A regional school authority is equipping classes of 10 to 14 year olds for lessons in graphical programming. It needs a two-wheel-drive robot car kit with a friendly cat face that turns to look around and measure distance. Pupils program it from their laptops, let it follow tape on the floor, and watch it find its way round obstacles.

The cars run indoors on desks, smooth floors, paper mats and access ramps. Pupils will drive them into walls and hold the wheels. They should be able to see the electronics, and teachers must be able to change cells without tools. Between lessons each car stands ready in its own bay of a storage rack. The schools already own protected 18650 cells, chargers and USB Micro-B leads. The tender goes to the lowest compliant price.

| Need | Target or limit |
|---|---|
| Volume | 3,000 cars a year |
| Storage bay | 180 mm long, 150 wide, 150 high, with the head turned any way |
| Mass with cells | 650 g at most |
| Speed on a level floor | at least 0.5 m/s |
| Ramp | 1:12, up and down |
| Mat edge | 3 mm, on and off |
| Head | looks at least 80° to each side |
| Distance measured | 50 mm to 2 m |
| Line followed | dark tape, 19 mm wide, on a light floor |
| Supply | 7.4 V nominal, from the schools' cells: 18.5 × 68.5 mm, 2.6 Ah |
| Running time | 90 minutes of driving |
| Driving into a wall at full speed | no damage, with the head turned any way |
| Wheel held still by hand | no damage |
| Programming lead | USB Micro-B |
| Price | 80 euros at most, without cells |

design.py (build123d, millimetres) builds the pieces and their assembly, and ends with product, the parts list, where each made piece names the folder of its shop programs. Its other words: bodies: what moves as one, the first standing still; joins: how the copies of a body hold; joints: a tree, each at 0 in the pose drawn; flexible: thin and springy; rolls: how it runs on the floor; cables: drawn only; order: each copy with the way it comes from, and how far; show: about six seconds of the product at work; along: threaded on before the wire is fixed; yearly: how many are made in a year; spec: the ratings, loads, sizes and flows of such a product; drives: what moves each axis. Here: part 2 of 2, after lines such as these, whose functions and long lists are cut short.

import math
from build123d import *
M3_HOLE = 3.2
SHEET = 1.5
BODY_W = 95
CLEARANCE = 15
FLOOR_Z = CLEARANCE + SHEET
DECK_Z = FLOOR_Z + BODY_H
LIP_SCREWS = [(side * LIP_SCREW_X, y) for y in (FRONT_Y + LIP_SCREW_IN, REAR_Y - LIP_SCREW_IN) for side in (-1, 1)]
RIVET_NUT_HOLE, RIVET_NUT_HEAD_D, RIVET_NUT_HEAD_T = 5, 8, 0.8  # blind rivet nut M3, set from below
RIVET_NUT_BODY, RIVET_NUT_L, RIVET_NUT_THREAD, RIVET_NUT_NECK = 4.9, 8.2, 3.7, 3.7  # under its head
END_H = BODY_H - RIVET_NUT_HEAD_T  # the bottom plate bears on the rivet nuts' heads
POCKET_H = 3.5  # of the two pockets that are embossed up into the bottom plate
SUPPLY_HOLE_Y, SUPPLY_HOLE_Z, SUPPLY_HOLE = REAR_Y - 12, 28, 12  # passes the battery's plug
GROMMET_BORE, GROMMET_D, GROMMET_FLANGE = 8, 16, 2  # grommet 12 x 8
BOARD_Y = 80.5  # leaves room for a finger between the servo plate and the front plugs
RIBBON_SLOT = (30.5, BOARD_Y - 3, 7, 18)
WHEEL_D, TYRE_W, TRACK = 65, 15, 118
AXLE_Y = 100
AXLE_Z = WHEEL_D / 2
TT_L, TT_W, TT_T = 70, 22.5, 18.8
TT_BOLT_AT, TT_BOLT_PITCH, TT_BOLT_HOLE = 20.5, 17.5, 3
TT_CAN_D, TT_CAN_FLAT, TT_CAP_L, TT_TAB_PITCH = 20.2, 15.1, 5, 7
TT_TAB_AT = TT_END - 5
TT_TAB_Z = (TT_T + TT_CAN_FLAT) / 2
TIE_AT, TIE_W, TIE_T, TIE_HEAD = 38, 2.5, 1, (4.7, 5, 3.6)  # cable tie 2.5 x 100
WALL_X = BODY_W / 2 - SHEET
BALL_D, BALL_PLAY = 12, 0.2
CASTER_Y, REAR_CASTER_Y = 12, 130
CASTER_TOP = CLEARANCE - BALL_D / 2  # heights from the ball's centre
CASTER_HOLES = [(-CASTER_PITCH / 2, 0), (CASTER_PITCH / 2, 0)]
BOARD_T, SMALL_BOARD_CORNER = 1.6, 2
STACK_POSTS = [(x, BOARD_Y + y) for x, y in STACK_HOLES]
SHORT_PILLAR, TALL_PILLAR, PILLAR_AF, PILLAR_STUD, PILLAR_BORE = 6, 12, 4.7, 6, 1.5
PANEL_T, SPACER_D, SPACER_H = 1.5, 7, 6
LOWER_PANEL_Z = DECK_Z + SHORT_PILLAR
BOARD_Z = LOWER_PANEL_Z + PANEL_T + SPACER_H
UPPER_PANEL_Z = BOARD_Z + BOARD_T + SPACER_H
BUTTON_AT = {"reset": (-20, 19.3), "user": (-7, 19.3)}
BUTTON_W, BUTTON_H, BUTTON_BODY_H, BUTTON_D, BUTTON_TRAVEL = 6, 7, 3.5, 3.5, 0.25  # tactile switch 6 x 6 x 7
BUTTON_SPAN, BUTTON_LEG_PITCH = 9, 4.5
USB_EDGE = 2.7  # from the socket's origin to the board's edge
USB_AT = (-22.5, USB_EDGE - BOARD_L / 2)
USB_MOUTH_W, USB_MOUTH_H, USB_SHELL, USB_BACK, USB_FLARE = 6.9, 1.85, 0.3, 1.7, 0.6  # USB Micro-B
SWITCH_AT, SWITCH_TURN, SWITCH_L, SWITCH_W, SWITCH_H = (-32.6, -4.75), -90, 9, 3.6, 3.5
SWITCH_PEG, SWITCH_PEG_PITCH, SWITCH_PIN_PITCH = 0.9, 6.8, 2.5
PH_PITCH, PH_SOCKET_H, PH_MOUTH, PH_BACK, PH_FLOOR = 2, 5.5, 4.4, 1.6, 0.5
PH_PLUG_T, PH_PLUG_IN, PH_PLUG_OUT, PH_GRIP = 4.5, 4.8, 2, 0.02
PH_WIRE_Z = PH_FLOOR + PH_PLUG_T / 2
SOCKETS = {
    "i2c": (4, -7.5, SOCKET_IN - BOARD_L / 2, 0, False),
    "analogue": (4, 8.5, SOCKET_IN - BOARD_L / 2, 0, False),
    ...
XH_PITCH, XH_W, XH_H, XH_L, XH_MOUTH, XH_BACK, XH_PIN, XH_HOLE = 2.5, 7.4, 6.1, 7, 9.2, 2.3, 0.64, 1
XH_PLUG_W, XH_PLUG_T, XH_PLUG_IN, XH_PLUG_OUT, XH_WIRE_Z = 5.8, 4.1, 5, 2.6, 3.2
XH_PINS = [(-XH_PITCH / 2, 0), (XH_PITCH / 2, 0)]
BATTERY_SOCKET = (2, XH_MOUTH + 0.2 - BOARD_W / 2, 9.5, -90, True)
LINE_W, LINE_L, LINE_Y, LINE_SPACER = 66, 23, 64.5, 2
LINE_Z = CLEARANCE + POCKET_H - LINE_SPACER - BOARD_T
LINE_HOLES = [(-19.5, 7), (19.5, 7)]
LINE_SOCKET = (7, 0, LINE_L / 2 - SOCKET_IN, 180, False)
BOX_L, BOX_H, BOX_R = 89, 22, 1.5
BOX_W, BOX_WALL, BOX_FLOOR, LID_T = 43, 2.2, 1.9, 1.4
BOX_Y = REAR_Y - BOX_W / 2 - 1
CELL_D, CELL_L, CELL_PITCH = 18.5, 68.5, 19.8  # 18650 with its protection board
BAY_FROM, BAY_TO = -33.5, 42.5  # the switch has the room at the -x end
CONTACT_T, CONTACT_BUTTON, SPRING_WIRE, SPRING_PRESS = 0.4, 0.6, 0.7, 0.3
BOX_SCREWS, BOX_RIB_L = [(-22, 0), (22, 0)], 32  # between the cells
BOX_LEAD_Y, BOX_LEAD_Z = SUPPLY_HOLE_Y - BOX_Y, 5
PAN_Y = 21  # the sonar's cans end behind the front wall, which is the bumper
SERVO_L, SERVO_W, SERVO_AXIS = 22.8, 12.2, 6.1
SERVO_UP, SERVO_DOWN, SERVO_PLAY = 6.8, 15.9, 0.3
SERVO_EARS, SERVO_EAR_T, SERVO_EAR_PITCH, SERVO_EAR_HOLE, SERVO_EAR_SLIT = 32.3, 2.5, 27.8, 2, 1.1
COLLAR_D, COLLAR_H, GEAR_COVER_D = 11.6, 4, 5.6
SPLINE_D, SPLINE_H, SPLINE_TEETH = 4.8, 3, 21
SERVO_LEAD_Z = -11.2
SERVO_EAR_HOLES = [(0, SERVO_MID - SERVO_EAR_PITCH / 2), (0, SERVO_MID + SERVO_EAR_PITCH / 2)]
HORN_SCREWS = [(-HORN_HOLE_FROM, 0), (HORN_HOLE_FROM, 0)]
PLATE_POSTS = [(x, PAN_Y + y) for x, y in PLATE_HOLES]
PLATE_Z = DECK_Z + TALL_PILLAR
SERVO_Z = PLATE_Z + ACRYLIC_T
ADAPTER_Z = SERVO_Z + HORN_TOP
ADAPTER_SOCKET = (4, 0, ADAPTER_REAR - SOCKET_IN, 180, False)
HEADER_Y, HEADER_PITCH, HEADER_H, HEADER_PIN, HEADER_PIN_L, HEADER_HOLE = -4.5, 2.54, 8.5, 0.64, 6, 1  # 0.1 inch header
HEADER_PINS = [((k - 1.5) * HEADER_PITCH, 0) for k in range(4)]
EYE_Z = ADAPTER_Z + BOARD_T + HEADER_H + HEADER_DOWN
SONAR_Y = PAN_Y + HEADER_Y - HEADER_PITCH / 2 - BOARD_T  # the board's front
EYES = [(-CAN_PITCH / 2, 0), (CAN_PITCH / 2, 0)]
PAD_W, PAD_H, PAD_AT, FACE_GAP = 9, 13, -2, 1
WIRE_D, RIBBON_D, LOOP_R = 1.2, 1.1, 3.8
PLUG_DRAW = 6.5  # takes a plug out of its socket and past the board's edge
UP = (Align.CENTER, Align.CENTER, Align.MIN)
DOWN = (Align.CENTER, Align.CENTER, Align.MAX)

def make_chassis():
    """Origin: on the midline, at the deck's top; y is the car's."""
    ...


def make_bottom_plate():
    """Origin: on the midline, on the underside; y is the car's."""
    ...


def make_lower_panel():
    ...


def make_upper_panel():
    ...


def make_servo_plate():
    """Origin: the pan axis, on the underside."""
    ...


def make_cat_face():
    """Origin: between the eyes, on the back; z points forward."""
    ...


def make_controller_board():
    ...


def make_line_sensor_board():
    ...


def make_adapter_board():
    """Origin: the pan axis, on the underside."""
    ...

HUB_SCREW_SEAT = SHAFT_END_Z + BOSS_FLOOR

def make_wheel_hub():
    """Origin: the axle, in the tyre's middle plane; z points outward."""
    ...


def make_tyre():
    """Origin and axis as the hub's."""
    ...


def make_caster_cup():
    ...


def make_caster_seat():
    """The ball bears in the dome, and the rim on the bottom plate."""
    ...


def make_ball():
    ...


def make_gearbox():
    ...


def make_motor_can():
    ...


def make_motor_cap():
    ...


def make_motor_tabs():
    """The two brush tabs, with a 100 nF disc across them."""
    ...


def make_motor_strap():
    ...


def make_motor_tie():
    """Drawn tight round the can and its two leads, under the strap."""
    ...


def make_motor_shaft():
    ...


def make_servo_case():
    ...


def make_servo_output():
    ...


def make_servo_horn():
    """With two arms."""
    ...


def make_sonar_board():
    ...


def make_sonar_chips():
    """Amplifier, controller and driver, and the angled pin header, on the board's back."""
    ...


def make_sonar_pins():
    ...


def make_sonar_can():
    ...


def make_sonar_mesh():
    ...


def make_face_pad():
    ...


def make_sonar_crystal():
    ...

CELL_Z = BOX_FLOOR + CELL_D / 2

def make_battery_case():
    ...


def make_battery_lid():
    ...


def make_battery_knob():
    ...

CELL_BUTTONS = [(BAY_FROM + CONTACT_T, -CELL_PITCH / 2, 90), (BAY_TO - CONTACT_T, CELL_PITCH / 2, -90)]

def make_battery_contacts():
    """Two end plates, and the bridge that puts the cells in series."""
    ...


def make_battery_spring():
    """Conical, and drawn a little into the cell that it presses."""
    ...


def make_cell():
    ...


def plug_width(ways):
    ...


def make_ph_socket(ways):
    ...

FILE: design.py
def make_ph_plug(ways):
    with BuildPart() as plug:
        with Locations((0, -PH_MOUTH, PH_WIRE_Z)):
            Box(plug_width(ways) + PH_GRIP, PH_PLUG_IN, PH_PLUG_T + PH_GRIP, align=(Align.CENTER, Align.MIN, Align.CENTER))
            Box(plug_width(ways) + 0.4, PH_PLUG_OUT, PH_PLUG_T + 0.2, align=(Align.CENTER, Align.MAX, Align.CENTER))
        with Locations((0, -PH_MOUTH, PH_SOCKET_H)):
            Box((ways - 1) * PH_PITCH - 0.9, PH_PLUG_IN - 1, 1, align=(Align.CENTER, Align.CENTER, Align.MAX))  # key
        with Locations((0, PH_PLUG_IN - PH_MOUTH, PH_WIRE_Z)), GridLocations(PH_PITCH, 0, ways, 1):
            Box(0.5, 3.6, 0.5, align=(Align.CENTER, Align.MAX, Align.CENTER), mode=Mode.SUBTRACT)  # contacts
        with Locations((0, -PH_MOUTH - PH_PLUG_OUT, PH_WIRE_Z)), GridLocations(PH_PITCH, 0, ways, 1):
            Box(1.5, 2, 1.8, mode=Mode.SUBTRACT)  # crimp cavities
    return plug.part


def make_xh_socket():
    """Origin: between its two solder pins, on the board; the mouth faces -y."""
    with BuildPart() as socket:
        with Locations((0, -XH_MOUTH, 0)):
            Box(XH_W, XH_L, XH_H, align=(Align.CENTER, Align.MIN, Align.MIN))
            with GridLocations(XH_W - 1.2, 0, 2, 1):
                Box(1.2, XH_MOUTH + XH_BACK, XH_WIRE_Z, align=(Align.CENTER, Align.MIN, Align.MIN))  # cheeks
        with Locations((0, -XH_MOUTH, XH_WIRE_Z)):
            Box(XH_PLUG_W, 2 * XH_PLUG_IN, XH_PLUG_T, mode=Mode.SUBTRACT)
            with Locations(*XH_PINS):
                Box(1, XH_PLUG_IN, XH_H, align=UP, mode=Mode.SUBTRACT)  # keyways
        with Locations((0, XH_PIN / 2, XH_WIRE_Z + XH_PIN / 2)), Locations(*XH_PINS):  # angled pins
            Box(XH_PIN, XH_MOUTH - 1, XH_PIN, align=(Align.CENTER, Align.MAX, Align.MAX))
            Box(XH_PIN, XH_PIN, XH_WIRE_Z + 2 * BOARD_T, align=(Align.CENTER, Align.MAX, Align.MAX))
    return socket.part


def make_xh_plug():
    with BuildPart() as plug:
        with Locations((0, -XH_MOUTH, XH_WIRE_Z)):
            Box(XH_PLUG_W + PH_GRIP, XH_PLUG_IN, XH_PLUG_T + PH_GRIP, align=(Align.CENTER, Align.MIN, Align.CENTER))
            Box(XH_W, XH_PLUG_OUT, XH_PLUG_T + 0.6, align=(Align.CENTER, Align.MAX, Align.CENTER))
            with Locations(*XH_PINS):
                Box(0.7, XH_PLUG_IN - 1, XH_H - XH_WIRE_Z, align=UP)  # keys
        with Locations((0, XH_PLUG_IN - XH_MOUTH, XH_WIRE_Z)), Locations(*XH_PINS):
            Box(XH_PIN, XH_PLUG_IN - 1, XH_PIN, align=(Align.CENTER, Align.MAX, Align.CENTER), mode=Mode.SUBTRACT)  # contacts
        with Locations((0, -XH_MOUTH - XH_PLUG_OUT, XH_WIRE_Z)), Locations(*XH_PINS):
            Box(1.9, 2, 2.2, mode=Mode.SUBTRACT)  # crimp cavities
    return plug.part


def make_header_socket():
    with BuildPart() as socket:
        Box(4 * HEADER_PITCH, HEADER_PITCH, HEADER_H, align=UP)
        with Locations((0, 0, HEADER_H)), Locations(*HEADER_PINS):
            Box(HEADER_PIN - PH_GRIP, HEADER_PIN - PH_GRIP, HEADER_PIN_L + 0.5, align=DOWN, mode=Mode.SUBTRACT)
        with Locations(*HEADER_PINS):
            Box(0.6, 0.25, 3, align=DOWN)  # solder tails
    return socket.part


def usb_section(y, grow):
    """The mouth of a USB Micro-B socket, made wider all round."""
    with BuildSketch() as section:
        Rectangle(USB_MOUTH_W + 2 * grow, USB_MOUTH_H + 2 * grow)
        chamfer(section.vertices().group_by(Axis.Y)[0], 0.75 + grow / 2)
        fillet(section.vertices().group_by(Axis.Y)[-1], 0.3 + grow)
    return Plane((0, y, USB_SHELL + USB_MOUTH_H / 2), (1, 0, 0), (0, -1, 0)) * section.sketch


def make_usb_socket():
    """Origin: its footprint's, on the board; the mouth faces -y."""
    lip = -USB_EDGE - USB_FLARE
    with BuildPart() as socket:
        extrude(usb_section(USB_BACK, USB_SHELL), amount=USB_BACK + USB_EDGE)
        loft([usb_section(-USB_EDGE, USB_SHELL), usb_section(lip, 2 * USB_SHELL)])
        loft([usb_section(-USB_EDGE, 0), usb_section(lip, USB_SHELL + 0.1)], mode=Mode.SUBTRACT)
        extrude(usb_section(-USB_EDGE, 0), amount=-3.5, mode=Mode.SUBTRACT)
        with Locations((0, 1, USB_MOUTH_H - 0.2)):
            Box(5, 2.9, 0.6, align=(Align.CENTER, Align.MAX, Align.CENTER))  # tongue
    return socket.part


def make_power_switch():
    """Origin: the middle of its body, on the board; the knob points to -y."""
    with BuildPart() as switch:
        Box(SWITCH_L, SWITCH_W, SWITCH_H, align=UP)
        with Locations((0, -SWITCH_W / 2, SWITCH_H / 2)):
            Box(3.8, 0.8, 1.7, mode=Mode.SUBTRACT)
            with Locations((-1, 0, 0)):
                Box(1.5, 4, 1.5)  # knob
        with Locations((0, SWITCH_W / 2, 0)), GridLocations(SWITCH_PIN_PITCH, 0, 3, 1):
            Box(0.6, 1.8, 0.3, align=(Align.CENTER, Align.MIN, Align.MIN))  # solder tails
        with GridLocations(SWITCH_PEG_PITCH, 0, 2, 1):
            Cylinder(SWITCH_PEG / 2 - 0.05, 0.5, align=DOWN)
    return switch.part


def make_tactile_switch():
    """Origin: the middle of its body, on the board."""
    with BuildPart() as switch:
        Box(BUTTON_W, BUTTON_W, BUTTON_BODY_H, align=UP)
        with GridLocations(0, BUTTON_LEG_PITCH, 1, 2):
            Box(BUTTON_SPAN, 0.7, 0.3, align=UP)  # solder tails
        with Locations((0, 0, BUTTON_BODY_H)):
            with GridLocations(BUTTON_LEG_PITCH, BUTTON_LEG_PITCH, 2, 2):
                Cylinder(0.4, 0.4)  # the pegs that hold its cover
            Hole(BUTTON_D / 2 + 0.1, 1.3)
    return switch.part


def make_tactile_button():
    with BuildPart() as button:
        with Locations((0, 0, BUTTON_H)):
            Cylinder(BUTTON_D / 2, BUTTON_H - BUTTON_BODY_H + 0.8, align=DOWN)
        chamfer(button.edges().group_by(Axis.Z)[-1], 0.15)
    return button.part


# ---------------------------------------------------------------- Bought: fasteners
# A screw's origin is under its head, or on top of it if countersunk, and its shank points to -z. Threads are plain

def make_pan_screw(d, length, head_d, head_h, pointed=False):
    with BuildPart() as screw:
        Cylinder(head_d / 2, head_h, align=UP)
        fillet(screw.edges().group_by(Axis.Z)[-1], 0.45 * head_h)
        Cylinder(d / 2, length, align=DOWN)
        chamfer(screw.edges().group_by(Axis.Z)[0], d * (0.4 if pointed else 0.12))
        with Locations((0, 0, head_h)), PolarLocations(0, 2, angular_range=180):
            Box(d, d / 4, head_h * 1.1, mode=Mode.SUBTRACT)  # cross recess
    return screw.part


def hex_key_socket(z):
    with BuildSketch(Plane.XY.offset(z)) as socket:
        RegularPolygon(1, 6, major_radius=False)
    return socket.sketch


def make_button_screw(length):
    with BuildPart() as screw:
        with BuildSketch(Plane.XZ):
            with BuildLine():
                Polyline((1.2, 1.65), (0, 1.65), (0, -length), (1.15, -length), (1.5, 0.35 - length), (1.5, 0), (2.85, 0), (2.85, 0.25))
                RadiusArc((2.85, 0.25), (1.2, 1.65), -3)
            make_face()
        revolve(axis=Axis.Z)
        extrude(hex_key_socket(1.65), amount=-1.1, mode=Mode.SUBTRACT)
    return screw.part


def make_countersunk_screw(length):
    with BuildPart() as screw:
        Cone(1.5, 3.35, 1.85, align=DOWN)
        Cylinder(1.5, length, align=DOWN)
        extrude(hex_key_socket(0), amount=-1.1, mode=Mode.SUBTRACT)
    return screw.part


def hexagon_bar(across, height):
    with BuildPart() as bar:
        Cylinder(0.59 * across, height, align=UP)
        chamfer(bar.edges().filter_by(GeomType.CIRCLE), 0.08 * across)
        with BuildSketch():
            RegularPolygon(across / 2, 6, major_radius=False)
        extrude(amount=height, mode=Mode.INTERSECT)
    return bar.part


def make_nut(d, across, height, collar=0.0):
    with BuildPart() as nut:
        add(hexagon_bar(across, height))
        if collar:
            Cylinder(across / 2 - 0.2, height + collar, align=UP)  # holds the nylon ring
        Hole(d / 2)
    return nut.part


def make_rivet_nut():
    """Origin: where its head bears on the sheet."""
    # It is drawn as sold, before the tool folds its neck behind the sheet
    with BuildPart() as nut:
        Cylinder(RIVET_NUT_HEAD_D / 2, RIVET_NUT_HEAD_T, align=UP)
        Cylinder(RIVET_NUT_BODY / 2, RIVET_NUT_L, align=DOWN)
        chamfer(nut.faces().sort_by(Axis.Z)[0].edges(), 0.4)
        with Locations((0, 0, -RIVET_NUT_L)), PolarLocations(RIVET_NUT_BODY / 2, 24):  # straight knurl
            Box(0.3, 0.06 * RIVET_NUT_BODY, RIVET_NUT_L - 0.6, align=UP, mode=Mode.SUBTRACT)
        Hole(1.5)
        with Locations((0, 0, RIVET_NUT_THREAD - RIVET_NUT_L)):
            Cylinder(RIVET_NUT_NECK / 2, RIVET_NUT_L, align=UP, mode=Mode.SUBTRACT)
    return nut.part


def pillar_bore(height):
    return min(height - PILLAR_BORE, PILLAR_STUD)


def make_pillar(height):
    with BuildPart() as pillar:
        add(hexagon_bar(PILLAR_AF, height))
        Cylinder(1.5, PILLAR_STUD, align=DOWN)
        chamfer(pillar.edges().group_by(Axis.Z)[0], 0.3)
        with Locations((0, 0, height)):
            Hole(1.5, pillar_bore(height))
    return pillar.part


def make_grommet():
    """Origin: the hole's axis, on the wall's outer face."""
    with BuildPart() as grommet:
        with Locations((0, 0, GROMMET_FLANGE / 2), (0, 0, -SHEET - GROMMET_FLANGE / 2)):
            Cylinder(GROMMET_D / 2, GROMMET_FLANGE)
        fillet(grommet.edges().filter_by(GeomType.CIRCLE), 0.4 * GROMMET_FLANGE)
        Cylinder(SUPPLY_HOLE / 2, SHEET, align=DOWN)
        Hole(GROMMET_BORE / 2)
        fillet(grommet.edges().filter_by(GeomType.CIRCLE).filter_by(lambda edge: abs(edge.radius - GROMMET_BORE / 2) < 0.01), 0.2 * GROMMET_FLANGE)
    return grommet.part


def make_sleeve(outside, bore, height):
    with BuildPart() as sleeve:
        Cylinder(outside / 2, height, align=UP)
        Hole(bore / 2)
    return sleeve.part


# ---------------------------------------------------------------- Places

def on_wall(side, y=AXLE_Y, z=AXLE_Z, x=WALL_X):
    """z points into the box, x to the rear."""
    return Plane((side * x, y, z), (0, 1, 0), (-side, 0, 0)).location


def outward(side, x, y=AXLE_Y, z=AXLE_Z):
    return Plane((side * x, y, z), (0, 1, 0), (side, 0, 0)).location


def hanging(x, y, z):
    return Location((x, y, z), (0, 180, 0))


def on_board(board, socket):
    _, x, y, turn, underside = socket
    return board * Location((x, y, 0 if underside else BOARD_T), turn) * Rotation(0, 180 * underside, 0)


SIDES = (1, -1)  # left, right
AT_CONTROLLER = Location((0, BOARD_Y, BOARD_Z))
AT_LINE_SENSOR = Location((0, LINE_Y, LINE_Z))
AT_ADAPTER = Location((0, PAN_Y, ADAPTER_Z))
AT_SERVO = Location((0, PAN_Y, SERVO_Z))
AT_SONAR = Location((0, SONAR_Y, EYE_Z), (90, 0, 0))
AT_BOX = Location((0, BOX_Y, DECK_Z))
PORT = {name: on_board(AT_CONTROLLER, socket) for name, socket in SOCKETS.items()}
PORT["battery"] = on_board(AT_CONTROLLER, BATTERY_SOCKET)
PORT["line sensor"] = on_board(AT_LINE_SENSOR, LINE_SOCKET)
PORT["adapter"] = on_board(AT_ADAPTER, ADAPTER_SOCKET)
BUTTONS = [AT_CONTROLLER * Location((x, y, BOARD_T)) for x, y in BUTTON_AT.values()]
BALLS = [(0, CASTER_Y, BALL_D / 2), (0, REAR_CASTER_Y, BALL_D / 2 + POCKET_H)]
MOTOR_BOLTS = [(side, AXLE_Y - TT_BOLT_AT, AXLE_Z + up * TT_BOLT_PITCH / 2) for side in SIDES for up in (-1, 1)]
UNDER_DECK = DECK_Z - SHEET
# In the order of their copies
SOCKET_COPIES = {2: ["right motor", "left motor"], 3: ["servo"], 4: ["sonar", "adapter", "i2c", "analogue", "uart"], 7: ["line", "line sensor", "spi"]}
PLUG_COPIES = {2: SOCKET_COPIES[2], 3: SOCKET_COPIES[3], 4: SOCKET_COPIES[4][:2], 7: SOCKET_COPIES[7][:2]}

if __name__ == "__main__":
    hub, tyre, cup, seat, ball, cell = make_wheel_hub(), make_tyre(), make_caster_cup(), make_caster_seat(), make_ball(), make_cell()
    gearbox, can, cap, tabs, strap, shaft = make_gearbox(), make_motor_can(), make_motor_cap(), make_motor_tabs(), make_motor_strap(), make_motor_shaft()
    sonar_can, sonar_mesh, spring = make_sonar_can(), make_sonar_mesh(), make_battery_spring()
    socket = {ways: make_ph_socket(ways) for ways in SOCKET_COPIES}
    plug = {ways: make_ph_plug(ways) for ways in PLUG_COPIES}
    pan_m3 = {length: make_pan_screw(3, length, 5.6, 2.4) for length in (8, 10, 20, 25)}
    pan_m2 = {length: make_pan_screw(2, length, 4, 1.6) for length in (6, 8)}
    tapping = {length: make_pan_screw(2.2, length, 4.2, 1.8, True) for length in (8, 9.5)}
    adapter_screw, tie = make_pan_screw(1.4, 5, 2.7, 1.1, True), make_motor_tie()
    button_screw, countersunk, rivet_nut = make_button_screw(10), make_countersunk_screw(8), make_rivet_nut()
    tactile_switch, tactile_button = make_tactile_switch(), make_tactile_button()
    lock_nut, nut_m2 = make_nut(3, 5.5, 2.4, 1.6), make_nut(2, 4, 1.6)
    short_pillar, tall_pillar = make_pillar(SHORT_PILLAR), make_pillar(TALL_PILLAR)
    spacer, low_spacer = make_sleeve(SPACER_D, M3_HOLE, SPACER_H), make_sleeve(6, M3_HOLE, LINE_SPACER)
    assembly = Compound(children=[
        Location((0, 0, DECK_Z)) * make_chassis(),  # Chassis-1
        *[hanging(x, y, DECK_Z - END_H) * rivet_nut for x, y in LIP_SCREWS],  # Rivet nut
        Location((0, 0, CLEARANCE)) * make_bottom_plate(),  # Bottom plate-1
        *[hanging(x, y, CLEARANCE) * button_screw for x, y in LIP_SCREWS],  # Bottom screw
        outward(-1, BODY_W / 2, SUPPLY_HOLE_Y, SUPPLY_HOLE_Z) * make_grommet(),  # Grommet-1

        *[on_wall(side) * gearbox for side in SIDES],  # Gearmotor gearbox
        *[on_wall(side) * can for side in SIDES],  # Gearmotor can
        *[on_wall(side) * cap for side in SIDES],  # Gearmotor end cap
        *[on_wall(side) * tabs for side in SIDES],  # Gearmotor terminals
        *[on_wall(side) * strap for side in SIDES],  # Gearmotor strap
        *[on_wall(side) * shaft for side in SIDES],  # Gearmotor shaft
        *[on_wall(side) * tie for side in SIDES],  # Motor lead tie
        *[outward(side, BODY_W / 2, y, z) * pan_m3[25] for side, y, z in MOTOR_BOLTS],  # Motor bolt
        *[on_wall(side, y, z, WALL_X - TT_T) * lock_nut for side, y, z in MOTOR_BOLTS],  # Motor lock nut
        *[outward(side, TRACK / 2) * hub for side in SIDES],  # Wheel hub
        *[outward(side, TRACK / 2) * tyre for side in SIDES],  # Tyre
        *[outward(side, TRACK / 2 + HUB_SCREW_SEAT) * tapping[8] for side in SIDES],  # Wheel screw

        *[Location(at) * cup for at in BALLS],  # Caster cup
        *[Location(at) * seat for at in BALLS],  # Caster seat
        *[Location(at) * ball for at in BALLS],  # Caster ball
        *[Location((x, y, z + CASTER_TOP + SHEET)) * tapping[9.5] for _, y, z in BALLS for x, _ in CASTER_HOLES],  # Caster screw

        AT_LINE_SENSOR * make_line_sensor_board(),  # Line sensor board-1
        *[Location((x, LINE_Y + y, LINE_Z + BOARD_T)) * low_spacer for x, y in LINE_HOLES],  # Line sensor spacer
        *[hanging(x, LINE_Y + y, LINE_Z) * pan_m3[10] for x, y in LINE_HOLES],  # Line sensor screw
        *[Location((x, LINE_Y + y, FLOOR_Z + POCKET_H)) * lock_nut for x, y in LINE_HOLES],  # Line sensor nut

        *[Location((x, y, DECK_Z)) * short_pillar for x, y in STACK_POSTS],  # Short pillar
        *[Location((x, y, DECK_Z)) * tall_pillar for x, y in PLATE_POSTS],  # Tall pillar
        *[hanging(x, y, UNDER_DECK) * lock_nut for x, y in STACK_POSTS + PLATE_POSTS],  # Pillar nut
        Location((0, BOARD_Y, LOWER_PANEL_Z)) * make_lower_panel(),  # Lower panel-1
        *[Location((x, y, z)) * spacer for z in (BOARD_Z - SPACER_H, BOARD_Z + BOARD_T) for x, y in STACK_POSTS],  # Stack spacer
        AT_CONTROLLER * make_controller_board(),  # Controller board-1
        AT_CONTROLLER * Location((*SWITCH_AT, BOARD_T), SWITCH_TURN) * make_power_switch(),  # Power switch-1
        AT_CONTROLLER * Location((*USB_AT, BOARD_T)) * make_usb_socket(),  # USB socket-1
        *[at * tactile_switch for at in BUTTONS],  # Tactile switch body
        *[at * tactile_button for at in BUTTONS],  # Tactile switch button
        Location((0, BOARD_Y, UPPER_PANEL_Z)) * make_upper_panel(),  # Upper panel-1
        *[Location((x, y, UPPER_PANEL_Z + PANEL_T)) * pan_m3[20] for x, y in STACK_POSTS],  # Stack screw

        AT_BOX * make_battery_case(),  # Battery box case-1
        AT_BOX * make_battery_contacts(),  # Battery box contacts-1
        *[AT_BOX * Location((BAY_FROM + BAY_TO - x, y, CELL_Z), (0, -turn, 0)) * spring for x, y, turn in CELL_BUTTONS],  # Battery box spring
        AT_BOX * make_battery_knob(),  # Battery box switch-1
        AT_BOX * make_battery_lid(),  # Battery box lid-1
        *[AT_BOX * Location((x, y, CELL_Z), (0, -turn, 0)) * Location((0, 0, -CELL_L - CONTACT_BUTTON)) * cell for x, y, turn in CELL_BUTTONS],  # Cell
        *[AT_BOX * Location((x, y, BOX_FLOOR - 0.05)) * countersunk for x, y in BOX_SCREWS],  # Battery box screw
        *[hanging(x, BOX_Y + y, UNDER_DECK) * lock_nut for x, y in BOX_SCREWS],  # Battery box nut

        Location((0, PAN_Y, PLATE_Z)) * make_servo_plate(),  # Servo plate-1
        *[Location((x, y, SERVO_Z)) * pan_m3[8] for x, y in PLATE_POSTS],  # Servo plate screw
        AT_SERVO * make_servo_case(),  # Servo case-1
        AT_SERVO * make_servo_output(),  # Servo output-1
        AT_SERVO * make_servo_horn(),  # Servo horn-1
        *[AT_SERVO * Location((x, y, SERVO_EAR_T)) * pan_m2[8] for x, y in SERVO_EAR_HOLES],  # Servo screw
        *[hanging(x, PAN_Y + y, PLATE_Z) * nut_m2 for x, y in SERVO_EAR_HOLES],  # Servo nut

        AT_ADAPTER * make_adapter_board(),  # Sonar adapter board-1
        *[AT_ADAPTER * Location((x, y, BOARD_T)) * adapter_screw for x, y in HORN_SCREWS],  # Adapter screw
        AT_ADAPTER * Location((0, 0, BOARD_T)) * pan_m2[6],  # Horn screw-1
        AT_ADAPTER * Location((0, HEADER_Y, BOARD_T)) * make_header_socket(),  # Sonar socket-1
        AT_SONAR * make_sonar_board(),  # Sonar module-1
        AT_SONAR * make_sonar_chips(),  # Sonar chips-1
        AT_SONAR * make_sonar_pins(),  # Sonar pins-1
        AT_SONAR * make_sonar_crystal(),  # Sonar crystal-1
        *[AT_SONAR * Location(at) * sonar_can for at in EYES],  # Sonar can
        *[AT_SONAR * Location(at) * sonar_mesh for at in EYES],  # Sonar mesh
        AT_SONAR * make_face_pad(),  # Face pad-1
        AT_SONAR * Location((0, 0, FACE_GAP)) * make_cat_face(),  # Cat face-1

        PORT["battery"] * make_xh_socket(),  # Socket XH2-1
        PORT["battery"] * make_xh_plug(),  # Plug XH2-1
        *[PORT[name] * socket[2] for name in SOCKET_COPIES[2]],  # Socket PH2
        *[PORT[name] * socket[3] for name in SOCKET_COPIES[3]],  # Socket PH3
        *[PORT[name] * socket[4] for name in SOCKET_COPIES[4]],  # Socket PH4
        *[PORT[name] * socket[7] for name in SOCKET_COPIES[7]],  # Socket PH7
        *[PORT[name] * plug[2] for name in PLUG_COPIES[2]],  # Plug PH2
        *[PORT[name] * plug[3] for name in PLUG_COPIES[3]],  # Plug PH3
        *[PORT[name] * plug[4] for name in PLUG_COPIES[4]],  # Plug PH4
        *[PORT[name] * plug[7] for name in PLUG_COPIES[7]],  # Plug PH7
    ])


# ---------------------------------------------------------------- Product

def copies(name, *numbers):
    return [f"{name}-{n}" for n in numbers]


def socket_copy(name):
    if name == "battery":
        return "Socket XH2-1"
    return next(f"Socket PH{ways}-{names.index(name) + 1}" for ways, names in SOCKET_COPIES.items() if name in names)


def plug_copy(name):
    return socket_copy(name).replace("Socket", "Plug")


def facing(port):
    """The way that a socket's mouth looks."""
    return [round(v) for v in -Plane(PORT[port]).y_dir]


def put(names, way, travel):
    return {"put": [names] if isinstance(names, str) else names, "from": way, "travel": travel}


def plug_in(port):
    return put(plug_copy(port), facing(port), PLUG_DRAW)


def cable(ways, d, finishes, start, stations, end):
    """One entry for each core. An end is (body, place, heading, step from core to core); a station is (body, place, step)."""
    stops = [(start[0], start[1], start[3]), *stations, (end[0], end[1], end[3])]
    cores = []
    for k in range(ways):
        points = [Vector(place) + Vector(step) * (k - (ways - 1) / 2) for _, place, step in stops]
        between = [(b - a).normalized() + (c - b).normalized() for a, b, c in zip(points, points[1:], points[2:])]
        headings = [Vector(start[2]), *between, Vector(end[2])]
        through = [[stop[0], [round(v, 2) for v in point], [round(v, 3) for v in heading.normalized()]] for stop, point, heading in zip(stops, points, headings)]
        cores.append({"d": d, "finish": finishes[k % len(finishes)], "through": through})
    return cores


def plug_end(port, step, body="frame", leaving=False):
    """A cable's end in the crimp cavities of a plug."""
    back, height, pitch = (XH_MOUTH + XH_PLUG_OUT, XH_WIRE_Z, XH_PITCH) if port == "battery" else (PH_MOUTH + PH_PLUG_OUT, PH_WIRE_Z, PH_PITCH)
    return body, (PORT[port] * Location((0, 1 - back, height))).position, Vector(facing(port)) * (1 if leaving else -1), Vector(step) * pitch


def power_tail(port):
    """From under the deck, up through its slot and round the lower panel's edge to a plug."""
    y, step = PORT[port].position.Y, (0, 1.4, 0)
    mouth = plug_end(port, step)[1]
    loop = [mouth + Vector(-math.sin(a), 0, math.cos(a) - 1) * LOOP_R for a in map(math.radians, (150, 100, 50))]
    return [("frame", place, step) for place in ((-25, y, 46.8), (-32, y, 50.6), *loop)]


def motor_lead(side, port):
    """From the tabs along the can, under the tie, and up to the deck."""
    on_can, wide = side * (WALL_X - TT_TAB_Z - WIRE_D / 2), (0, 0, TT_TAB_PITCH)
    to_y, tie_y = PORT[port].position.Y, AXLE_Y - TIE_AT
    way = [("frame", (on_can, tie_y + dy, AXLE_Z), wide) for dy in (-2, 1.5)]
    way += [("frame", (side * 27.7, tie_y + 5.5, 32.7), (0, 0, 6)), ("frame", (side * 23.5, tie_y + 9, 34.5), (0, 0, 3.5))]
    if side < 0:
        way += [("frame", (-16.5, tie_y + 10, 39), (-0.5, 1.4, 0.6)), ("frame", (-18, to_y, 45.5), (0, 1.4, 0))]
    else:
        way += [("frame", (14, tie_y + 8.5, 39), (0.3, 0.9, 1.1)), ("frame", (2, tie_y + 11.5, 45), (0.7, 1.2, 0)), ("frame", (-12, to_y - 0.5, 46.5), (0.3, 1.4, 0))]
    start = ("frame", (on_can, AXLE_Y - TT_TAB_AT, AXLE_Z), (0, 1, 0), wide)
    return cable(2, WIRE_D, ["red pvc", "black pvc"], start, way + power_tail(port), plug_end(port, (0, 1, 0)))


BATTERY_LEAD = cable(
    2, WIRE_D, ["red pvc", "black pvc"],
    ("frame", (1 - BOX_L / 2, SUPPLY_HOLE_Y, DECK_Z + BOX_LEAD_Z), (-1, 0, 0), (0, 1.4, 0)),
    [("frame", (x, SUPPLY_HOLE_Y, z), (0, 1.4, 0)) for x, z in ((-47.8, 53), (-49.2, 45), (-51.6, 33.5), (-47, SUPPLY_HOLE_Z + 0.5))]
    + [("frame", (-30, 133, 32), (0.7, 1.2, 0)), ("frame", (-15, 112, 41), (1.4, 0, 0)), ("frame", (-14, 98, 44.5), (1.4, 0, 0)), ("frame", (-18, 91.5, 46), (1, -1, 0))]
    + [(body, place, -Vector(step)) for body, place, step in power_tail("battery")], plug_end("battery", (0, -1, 0)))
SERVO_LEAD = cable(
    3, WIRE_D, ["orange pvc", "brown pvc", "red pvc"],
    ("frame", (0, PAN_Y - SERVO_AXIS + 1, SERVO_Z + SERVO_LEAD_Z), (0, -1, 0), (WIRE_D, 0, 0)),
    [("frame", place, (WIRE_D, 0, 0)) for place in ((0, 11.2, 50.8), (0.5, 16, 45), (6, 30, 42), (13, 45, 42.5), (15.5, 50, 50.8), (18, 50.4, 59))]
    + [("frame", (20.8, 51.6, 66), (1.6, 0, 0))], plug_end("servo", (1, 0, 0)))
SONAR_RIBBON = cable(  # its slack stands upright on the pan axis, where it only twists
    4, RIBBON_D, ["#c9d6ee pvc"], plug_end("adapter", (1, 0, 0), "head", True),
    [("head", (0, PAN_Y + y, z), (RIBBON_D, 0, 0)) for y, z in ((19.5, 87.3), (20.5, 93), (15, 96.5), (6.5, 97.5), (1, 104))]
    + [("frame", place, (RIBBON_D, 0, 0)) for place in ((0, 27, 111.5), (0, 40, 112), (-1, 52, 101), (-8, 54, 78), (-9, 54, 64))]
    + [("frame", (-8.5, 53, 57.5), (0.8, -0.8, 0)), ("frame", (-1, 50.6, 53.2), (0, -RIBBON_D, 0)), ("frame", (6.5, 50.6, 57), (1.5, -0.6, 0))],
    plug_end("sonar", (1, 0, 0)))
LINE_RIBBON = cable(
    7, RIBBON_D, ["#c9d6ee pvc"], plug_end("line", (0, 1, 0), leaving=True),
    [("frame", (40.4, RIBBON_SLOT[1], 63.5), (0, 1.5, 0)), ("frame", (37.2, RIBBON_SLOT[1], 55.8), (0, 1.2, 0)), ("frame", (30.5, RIBBON_SLOT[1], 50.8), (0, RIBBON_D, 0)),
     ("frame", (22, RIBBON_SLOT[1] + 1, 46.8), (0, RIBBON_D, 0)), ("frame", (12, 81, 41), (0, RIBBON_D, 0)), ("frame", (4, 83, 33), (-0.8, 0.8, 0)),
     ("frame", (0, 81.5, 23.5), (-1.5, 0, 0))], plug_end("line sensor", (-1, 0, 0)))

GEARMOTOR = "TT gear motor 1:48, 3-6 V, 200 rpm, 0.08 N m, shaft on both sides, 100 nF suppression capacitor"
SERVO = "hobby servo micro 9 g, plastic gears, potentiometer feedback, 5 V, 0.15 N m"
SONAR = "HC-SR04 ultrasonic range sensor 40 kHz, 5 V 15 mA"
CASTER = "miniature ball castor 12, 15 high, steel ball in an acetal cup with two screw ears"
BUTTON = "tactile switch 6 x 6 x 7, surface mount, 1.6 N"
BATTERY_BOX = "battery holder with lid and switch 2 x 18650, 89 x 43 x 22, 7.4 V"
MOTOR_PARTS = ["gearbox", "can", "end cap", "terminals", "strap", "shaft"]
SONAR_PARTS = ["Sonar module-1", "Sonar chips-1", "Sonar pins-1", "Sonar crystal-1", *copies("Sonar can", 1, 2), *copies("Sonar mesh", 1, 2)]
ANODISED, BLUE_ACRYLIC = "#1c58d0 anodised aluminium", "#0878f0 plastic"
FROM_ABOVE, FROM_BELOW = [0, 0, 1], [0, 0, -1]


def pillar_entry(height, grams):
    return {"bought": f"male-female hexagon standoff M3 x {height} + {PILLAR_STUD}, {PILLAR_AF} across flats, brass", "material": "brass", "finish": "brass", "grams": grams,
            "threads": [{"male": True, "d": 3, "pitch": 0.5, "from": [0, 0, 0], "to": [0, 0, -PILLAR_STUD]},
                        {"male": False, "d": 3, "pitch": 0.5, "from": [0, 0, height], "to": [0, 0, height - pillar_bore(height)]}]}


def wheel_steps(n, side):
    return [{"group": f"wheel {n}", "steps": [{"put": [f"Wheel hub-{n}"]}, put(f"Tyre-{n}", [side, 0, 0], 20)]},
            put(f"@wheel {n}", [side, 0, 0], 20), put(f"Wheel screw-{n}", [side, 0, 0], 20)]


def motor_steps(n, side):
    return [{"group": f"motor {n}", "steps": [{"put": [f"Gearmotor {part}-{n}" for part in MOTOR_PARTS]}, {"put": [f"Motor lead tie-{n}"], "in_place": "tied"}]},
            {"put": [f"@motor {n}"], "path": [[-side * 11, 0, 0], [0, 0, -40]]},
            put(copies("Motor bolt", 2 * n - 1, 2 * n), [side, 0, 0], 30),
            {"put": copies("Motor lock nut", 2 * n - 1, 2 * n), "path": [[-side * 7, 0, 0], [0, 0, -40]]}]


product = {
    "name": "Two-wheel robot car kit with a panning ultrasonic cat face",
    "yearly": 3000,
    "pieces": {
        "Chassis": {"folder": "chassis", "material": "aluminium 5052-H32", "finish": ANODISED},
        "Bottom plate": {"folder": "bottom_plate", "material": "aluminium 5052-H32", "finish": ANODISED},
        "Lower panel": {"folder": "lower_panel", "material": "acrylic", "finish": "clear"},
        "Upper panel": {"folder": "upper_panel", "material": "acrylic", "finish": "clear"},
        "Servo plate": {"folder": "servo_plate", "material": "acrylic", "finish": BLUE_ACRYLIC},
        "Cat face": {"folder": "cat_face", "material": "acrylic", "finish": BLUE_ACRYLIC},
        "Wheel hub": {"folder": "wheel_hub", "material": "ABS", "finish": "white plastic"},
        "Tyre": {"folder": "tyre", "material": "rubber NR", "finish": "black rubber"},
        "Controller board": {"folder": "controller_board", "material": "FR4", "finish": "black plastic"},
        "Line sensor board": {"folder": "line_sensor_board", "material": "FR4", "finish": "black plastic"},
        "Sonar adapter board": {"folder": "adapter_board", "material": "FR4", "finish": "black plastic"},

        "Gearmotor gearbox": {"bought": GEARMOTOR, "material": "ABS", "finish": "yellow plastic", "grams": 11},
        "Gearmotor can": {"bought": GEARMOTOR, "material": "steel", "finish": "zinc steel", "grams": 15.5},
        "Gearmotor end cap": {"bought": GEARMOTOR, "material": "PA6", "finish": "black plastic", "grams": 1.2},

        "Gearmotor terminals": {"bought": GEARMOTOR, "material": "copper", "finish": "copper", "grams": 0.2},
        "Gearmotor strap": {"bought": GEARMOTOR, "material": "PC", "finish": "clear", "grams": 0.4, "flexible": True},
        "Gearmotor shaft": {"bought": GEARMOTOR, "material": "nylon", "finish": "white plastic", "grams": 0.8},
        "Servo case": {"bought": SERVO, "material": "PC", "finish": "#1a2fa0 plastic", "grams": 8.3},
        "Servo output": {"bought": SERVO, "material": "brass", "finish": "brass", "grams": 0.7,
                         "threads": [{"male": False, "d": 2, "pitch": 0.4, "from": [0, 0, SERVO_UP + COLLAR_H + SPLINE_H], "to": [0, 0, SERVO_UP + COLLAR_H - 1]}]},
        "Servo horn": {"bought": SERVO, "material": "acetal (POM)", "finish": "white plastic", "grams": 0.5},
        "Sonar module": {"bought": SONAR, "material": "FR4", "finish": "#1a4fa8 plastic", "grams": 2.8},
        "Sonar chips": {"bought": SONAR, "material": "epoxy", "finish": "black plastic", "grams": 0.5},
        "Sonar pins": {"bought": SONAR, "material": "brass", "finish": "nickel", "grams": 0.15},
        "Sonar crystal": {"bought": SONAR, "material": "steel", "finish": "nickel", "grams": 0.5},
        "Sonar can": {"bought": SONAR, "material": "aluminium", "finish": "aluminium", "grams": 2.2},
        "Sonar mesh": {"bought": SONAR, "material": "steel", "finish": "#3a3a3c paint", "grams": 0.1},
        "Battery box case": {"bought": BATTERY_BOX, "material": "ABS", "finish": "black plastic", "grams": 25},
        "Battery box lid": {"bought": BATTERY_BOX, "material": "ABS", "finish": "black plastic", "grams": 4.8},
        "Battery box switch": {"bought": BATTERY_BOX, "material": "ABS", "finish": "black plastic", "grams": 0.5},  # its knob slides, and is drawn fixed
        "Battery box contacts": {"bought": BATTERY_BOX, "material": "steel, nickel plated", "finish": "nickel", "grams": 2},
        "Battery box spring": {"bought": BATTERY_BOX, "material": "spring steel, nickel plated", "finish": "nickel", "grams": 0.25, "flexible": True},
        "Cell": {"bought": "protected lithium-ion cell 18650, 3.7 V 2600 mAh, 5 A", "material": "steel", "finish": "#2f8f5b plastic", "grams": 47},
        "Caster cup": {"bought": CASTER, "material": "acetal (POM)", "finish": "#d6d5d0 plastic", "grams": 1.6},
        "Caster seat": {"bought": CASTER, "material": "acetal (POM)", "finish": "#d6d5d0 plastic", "grams": 0.5},
        "Caster ball": {"bought": CASTER, "material": "steel", "finish": "chrome", "grams": 7.1},
        "Socket XH2": {"bought": "JST XH socket S2B-XH-A, 2 pins, 3 A", "material": "PA6", "finish": "white plastic", "grams": 0.4},
        "Plug XH2": {"bought": "JST XH plug XHP-2, crimped on its 22 AWG lead, 3 A", "material": "PA6", "finish": "white plastic", "grams": 0.2},
        **{f"Socket PH{n}": {"bought": f"JST PH socket S{n}B-PH-SM4-TB, {n} pins, 2 A", "material": "PA6", "finish": "#e4dfcf plastic", "grams": round(0.1 * n + 0.2, 1)} for n in SOCKET_COPIES},
        **{f"Plug PH{n}": {"bought": f"JST PH plug PHR-{n}, crimped on its cable, 2 A", "material": "PA6", "finish": "white plastic", "grams": round(0.06 * n, 2)} for n in PLUG_COPIES},
        "USB socket": {"bought": "USB Micro-B socket 47346-0001, 5 pins, 1.8 A", "material": "steel, nickel plated", "finish": "nickel", "grams": 0.2},
        "Power switch": {"bought": "slide switch JS102011SAQN, changeover, 0.3 A", "material": "PA6", "finish": "#2a2a2c plastic", "grams": 0.3},  # its knob slides, and is drawn fixed
        "Tactile switch body": {"bought": BUTTON, "material": "PA6", "finish": "black plastic", "grams": 0.25},
        "Tactile switch button": {"bought": BUTTON, "material": "acetal (POM)", "finish": "grey plastic", "grams": 0.06},
        "Sonar socket": {"bought": "socket strip, 4 pins at 0.1 inch, 8.5 mm high, 3 A", "material": "PBT", "finish": "black plastic", "grams": 0.2},

        "Grommet": {"bought": "rubber grommet for a 12 mm hole, 12 x 8, 1.5 mm panel", "material": "rubber", "finish": "black rubber", "grams": 0.88},
        "Motor lead tie": {"bought": "cable tie 2.5 x 100, nylon, 80 N", "material": "pa66", "finish": "natural white nylon", "grams": 0.3, "flexible": True},
        "Face pad": {"bought": f"double-sided acrylic foam tape, {PAD_W} x {PAD_H} x {FACE_GAP}", "material": "foam", "finish": "dark grey plastic", "grams": 0.1},
        "Short pillar": pillar_entry(SHORT_PILLAR, 1), "Tall pillar": pillar_entry(TALL_PILLAR, 1.9),
        "Stack spacer": {"bought": "round spacer M3 x 6, bore 3.2, outside 7, nylon", "material": "PA6", "finish": "white plastic", "grams": 0.2},
        "Line sensor spacer": {"bought": "round spacer M3 x 2, bore 3.2, outside 6, nylon", "material": "PA6", "finish": "white plastic", "grams": 0.05},
        "Rivet nut": {"bought": "blind rivet nut M3, flat head, sheet 0.5-2, steel", "material": "zinc steel", "finish": "zinc steel", "grams": 0.9,
                      "threads": [{"male": False, "d": 3, "pitch": 0.5, "from": [0, 0, RIVET_NUT_THREAD - RIVET_NUT_L], "to": [0, 0, -RIVET_NUT_L]}]},
        "Bottom screw": {"bought": "ISO7380 M3x10 with thread lock patch", "finish": "zinc steel"},
        "Motor bolt": {"bought": "ISO7045 M3x25"},
        "Stack screw": {"bought": "ISO7045 M3x20"},
        "Servo plate screw": {"bought": "ISO7045 M3x8"},
        "Line sensor screw": {"bought": "ISO7045 M3x10"},
        "Battery box screw": {"bought": "ISO10642 M3x8", "finish": "zinc steel"},
        "Servo screw": {"bought": "ISO7045 M2x8"},
        "Horn screw": {"bought": "ISO7045 M2x6"},
        "Wheel screw": {"bought": "TAPPING 2.2x8"},
        "Caster screw": {"bought": "TAPPING 2.2x9.5"},
        "Adapter screw": {"bought": "TAPPING 1.4x5"},
        "Motor lock nut": {"bought": "ISO10511 M3"},
        "Pillar nut": {"bought": "ISO10511 M3"},
        "Line sensor nut": {"bought": "ISO10511 M3"},
        "Battery box nut": {"bought": "ISO10511 M3"},
        "Servo nut": {"bought": "ISO4032 M2"},
    },
    "bodies": {
        "frame": ["Chassis-1"],
        "left wheel": ["Gearmotor shaft-1", "Wheel hub-1", "Tyre-1", "Wheel screw-1"],
        "right wheel": ["Gearmotor shaft-2", "Wheel hub-2", "Tyre-2", "Wheel screw-2"],
        "head": ["Servo output-1", "Servo horn-1", "Horn screw-1", "Sonar adapter board-1", *copies("Adapter screw", 1, 2), "Sonar socket-1",
                 socket_copy("adapter"), plug_copy("adapter"), *SONAR_PARTS, "Face pad-1", "Cat face-1"],
        "front ball": ["Caster ball-1"],
        "rear ball": ["Caster ball-2"],
        **{f"{name} button": [f"Tactile switch button-{n}"] for n, name in enumerate(BUTTON_AT, 1)},
    },
    "joins": [
        *[[nut, "Chassis-1", "crimp"] for nut in copies("Rivet nut", 1, 2, 3, 4)],  # the tool folds the neck behind the lip
        *[[f"Wheel hub-{n}", f"Gearmotor shaft-{n}", "press"] for n in (1, 2)],  # on the crush ribs; the flats drive, and the screw keeps it on
        *[[f"Tyre-{n}", f"Wheel hub-{n}", "snap"] for n in (1, 2)],  # a stretch fit: its beads pass over the ribs and grip the rim by friction
        ["Battery box lid-1", "Battery box case-1", "snap"],
        *[[socket_copy(name), "Controller board-1", "solder"] for name in (*SOCKETS, "battery")],
        *[[part, "Controller board-1", "solder"] for part in ("Power switch-1", "USB socket-1", *copies("Tactile switch body", 1, 2))],
        [socket_copy("line sensor"), "Line sensor board-1", "solder"],
        [socket_copy("adapter"), "Sonar adapter board-1", "solder"],
        ["Sonar socket-1", "Sonar adapter board-1", "solder"],
        ["Sonar pins-1", "Sonar socket-1", "press"],  # spring contacts grip the pins, which pull out by hand
        *[["Face pad-1", other, "glue"] for other in ("Sonar module-1", "Cat face-1")],
        *[[f"Motor lead tie-{n}", f"Gearmotor can-{n}", "tie"] for n in (1, 2)],
        ["Grommet-1", "Chassis-1", "snap"],  # folded into its hole, where its flanges spring out again
        *[[plug_copy(name), socket_copy(name), "press"] for names in (*PLUG_COPIES.values(), ["battery"]) for name in names],  # held by their contacts and a friction lock, and pulled by hand
    ],
    "joints": [
        {"name": "left wheel", "type": "hinge", "on": "frame", "moves": "left wheel", "at": [WALL_X, AXLE_Y, AXLE_Z], "axis": [1, 0, 0]},
        {"name": "right wheel", "type": "hinge", "on": "frame", "moves": "right wheel", "at": [-WALL_X, AXLE_Y, AXLE_Z], "axis": [1, 0, 0]},
        {"name": "pan", "type": "hinge", "on": "frame", "moves": "head", "at": [0, PAN_Y, SERVO_Z + SERVO_UP + COLLAR_H], "axis": [0, 0, 1], "range": [-90, 90]},
        # Each ball turns freely about any axis; the hinge is its turn in a straight run
        {"name": "front ball", "type": "hinge", "on": "frame", "moves": "front ball", "at": list(BALLS[0]), "axis": [1, 0, 0]},
        {"name": "rear ball", "type": "hinge", "on": "frame", "moves": "rear ball", "at": list(BALLS[1]), "axis": [1, 0, 0]},
        *[{"name": f"{name} button", "type": "slide", "on": "frame", "moves": f"{name} button", "at": [x, BOARD_Y + y, BOARD_Z + BOARD_T + BUTTON_H],
           "axis": [0, 0, -1], "range": [0, BUTTON_TRAVEL]} for name, (x, y) in BUTTON_AT.items()],
    ],
    "drives": [
        {"joint": "left wheel", "by": ["Gearmotor gearbox-1", "Gearmotor shaft-1"], "rated": 0.02, "peak": 0.08, "speed": 1200},
        {"joint": "right wheel", "by": ["Gearmotor gearbox-2", "Gearmotor shaft-2"], "rated": 0.02, "peak": 0.08, "speed": 1200},
        {"joint": "pan", "by": ["Servo case-1", "Servo output-1"], "rated": 0.05, "peak": 0.15, "speed": 500},
    ],
    "rolls": {"along": [0, -1, 0], "wheels": [["left wheel", "Tyre-1"], ["right wheel", "Tyre-2"], ["front ball", "Caster ball-1"]]},  # the rear ball only touches when the body rocks back
    # VBAT, 7.4 V (8.4 full): two protected cells, box switch, battery lead, 3 A XH plug, resettable fuse (holds 1.5 A, opens by 3), reverse FET, switched FET.
    #   About 1.2 A at the rated torques; with all three drives stalled 2.3 A, and 2.7 A from nearly empty cells.
    # +6V, 2 A: AP63200 converter from VBAT, so no program can overdrive the motors.
    #   Each wheel motor, 0.37 A rated and 0.9 A stalled: one half of the TB6612FNG (1.2 A, 3.2 peak), a resettable fuse that ends a lasting stall
    #   (holds 0.4 A, opens by 0.8), a 2 A PH plug, and its red and black lead.
    # +5V, 2 A: AP63205 converter from VBAT; the USB lead gives no power. Processor, lamps, buzzer, infrared receiver, USB bridge;
    #   servo, 0.7 A stalled, with its potentiometer inside: timer output, by its 3-core lead;
    #   sonar, 15 mA: trigger and echo pins, by the 4-way ribbon and the adapter; line sensor, 0.17 A: five analogue inputs, by the 7-way ribbon.
    #   Every 4-way and 7-way socket has ground on its first pin and +5V on its last.
    # +3V3, 0.1 A: AP2112K from +5V. Radio and motion sensor.
    # There are no brakes, wheel encoders or stop button: either slide switch cuts all drives, and the bridge idles during reset.
    # Each cable is drawn along its shortest way: the ribbons are 200 long, and what they and the leads have to spare lies in loose loops
    "cables": [*motor_lead(1, "left motor"), *motor_lead(-1, "right motor"), *BATTERY_LEAD, *SERVO_LEAD, *SONAR_RIBBON, *LINE_RIBBON],
    "order": [
        {"put": ["Bottom plate-1"]},
        *[put(copies("Caster cup", n) + copies("Caster seat", n) + copies("Caster ball", n), FROM_BELOW, 10) for n in (1, 2)],
        put(copies("Caster screw", 1, 2, 3, 4), FROM_ABOVE, 15),
        {"group": "line sensor", "steps": [
            {"put": ["Line sensor board-1"]},
            put(socket_copy("line sensor"), FROM_ABOVE, 10),
            plug_in("line sensor"),
            put(copies("Line sensor screw", 1, 2), FROM_BELOW, 20),
            put(copies("Line sensor spacer", 1, 2), FROM_ABOVE, 10)]},
        put("@line sensor", FROM_BELOW, 15),
        put(copies("Line sensor nut", 1, 2), FROM_ABOVE, 10),

        {"group": "body", "steps": [
            {"put": ["Chassis-1"]},
            put(copies("Rivet nut", 1, 2, 3, 4), FROM_BELOW, 10),
            put("Grommet-1", [-1, 0, 0], 10),
            # The stack is built upside down on its four screws, which locate each layer; the pillars close it, and it goes on and comes off as one.
            {"group": "stack", "steps": [
                {"put": ["Upper panel-1"]},
                put(copies("Stack screw", 1, 2, 3, 4), FROM_ABOVE, 25),
                put(copies("Stack spacer", 5, 6, 7, 8), FROM_BELOW, 25),
                {"group": "controller", "steps": [
                    {"put": ["Controller board-1"]},
                    put(["Power switch-1", "USB socket-1", *[socket_copy(name) for name, socket in SOCKETS.items() if not socket[4]]], FROM_ABOVE, 10),
                    *[put([f"Tactile switch body-{n}", f"Tactile switch button-{n}"], FROM_ABOVE, 10) for n in (1, 2)],
                    put([socket_copy("battery"), *[socket_copy(name) for name, socket in SOCKETS.items() if socket[4]]], FROM_BELOW, 10)]},
                put("@controller", FROM_BELOW, 25),
                put(copies("Stack spacer", 1, 2, 3, 4), FROM_BELOW, 15),
                put("Lower panel-1", FROM_BELOW, 10),
                put(copies("Short pillar", 1, 2, 3, 4), FROM_BELOW, 10)]},
            put("@stack", FROM_ABOVE, 10),
            plug_in("sonar"),  # while the deck ahead of it is still bare
            put(copies("Tall pillar", 1, 2, 3, 4), FROM_ABOVE, 10),
            put(copies("Pillar nut", *range(1, 9)), FROM_BELOW, 40),
            put(["Battery box case-1", "Battery box contacts-1", *copies("Battery box spring", 1, 2), "Battery box switch-1"], FROM_ABOVE, 20),
            put(copies("Battery box screw", 1, 2), FROM_ABOVE, 30),
            put(copies("Battery box nut", 1, 2), FROM_BELOW, 40),
            {"group": "servo", "steps": [
                {"put": ["Servo plate-1"]},
                put(["Servo case-1", "Servo output-1"], FROM_ABOVE, 25),
                put(copies("Servo screw", 1, 2), FROM_ABOVE, 20),
                put(copies("Servo nut", 1, 2), FROM_BELOW, 20)]},
            put("@servo", FROM_ABOVE, 30),
            put(copies("Servo plate screw", 1, 2, 3, 4), FROM_ABOVE, 25),
            *motor_steps(1, 1), *motor_steps(2, -1)]},
        put("@body", FROM_ABOVE, 20),  # all leads and the 7-way ribbon have been passed up through the deck
        put(copies("Bottom screw", 1, 2, 3, 4), FROM_BELOW, 10),

        {"group": "neck", "steps": [
            {"put": ["Sonar adapter board-1"]},
            put([socket_copy("adapter"), "Sonar socket-1"], FROM_ABOVE, 10),
            put("Servo horn-1", FROM_BELOW, 10),
            put(copies("Adapter screw", 1, 2), FROM_ABOVE, 15)]},
        put("@neck", FROM_ABOVE, 10),
        put("Horn screw-1", FROM_ABOVE, 15),
        {"group": "face", "steps": [{"put": SONAR_PARTS}, put("Face pad-1", [0, -1, 0], 15), put("Cat face-1", [0, -1, 0], 15)]},
        put("@face", FROM_ABOVE, 25),
        *[plug_in(name) for name in ("adapter", "servo", "line", "left motor", "right motor", "battery")],

        put(copies("Cell", 1, 2), FROM_ABOVE, 30),
        put("Battery box lid-1", [1, 0, 0], 80),
        *wheel_steps(1, 1), *wheel_steps(2, -1),
    ],
    "show": [
        {"move": {"roll": 180}, "seconds": 1.4},
        {"move": {"pan": 80}, "seconds": 0.7},
        {"move": {"pan": -80}, "seconds": 1.1},
        {"move": {"pan": 0}, "seconds": 0.6},
        {"move": {"roll": 40}, "seconds": 1.1},
        {"move": {"roll": 220, "pan": 35}, "seconds": 1.3},
    ],
    "spec": {
        "grams": 550,
        "size": [TRACK + TYRE_W, None, 129],
        "volts": 7.4,
    },
}
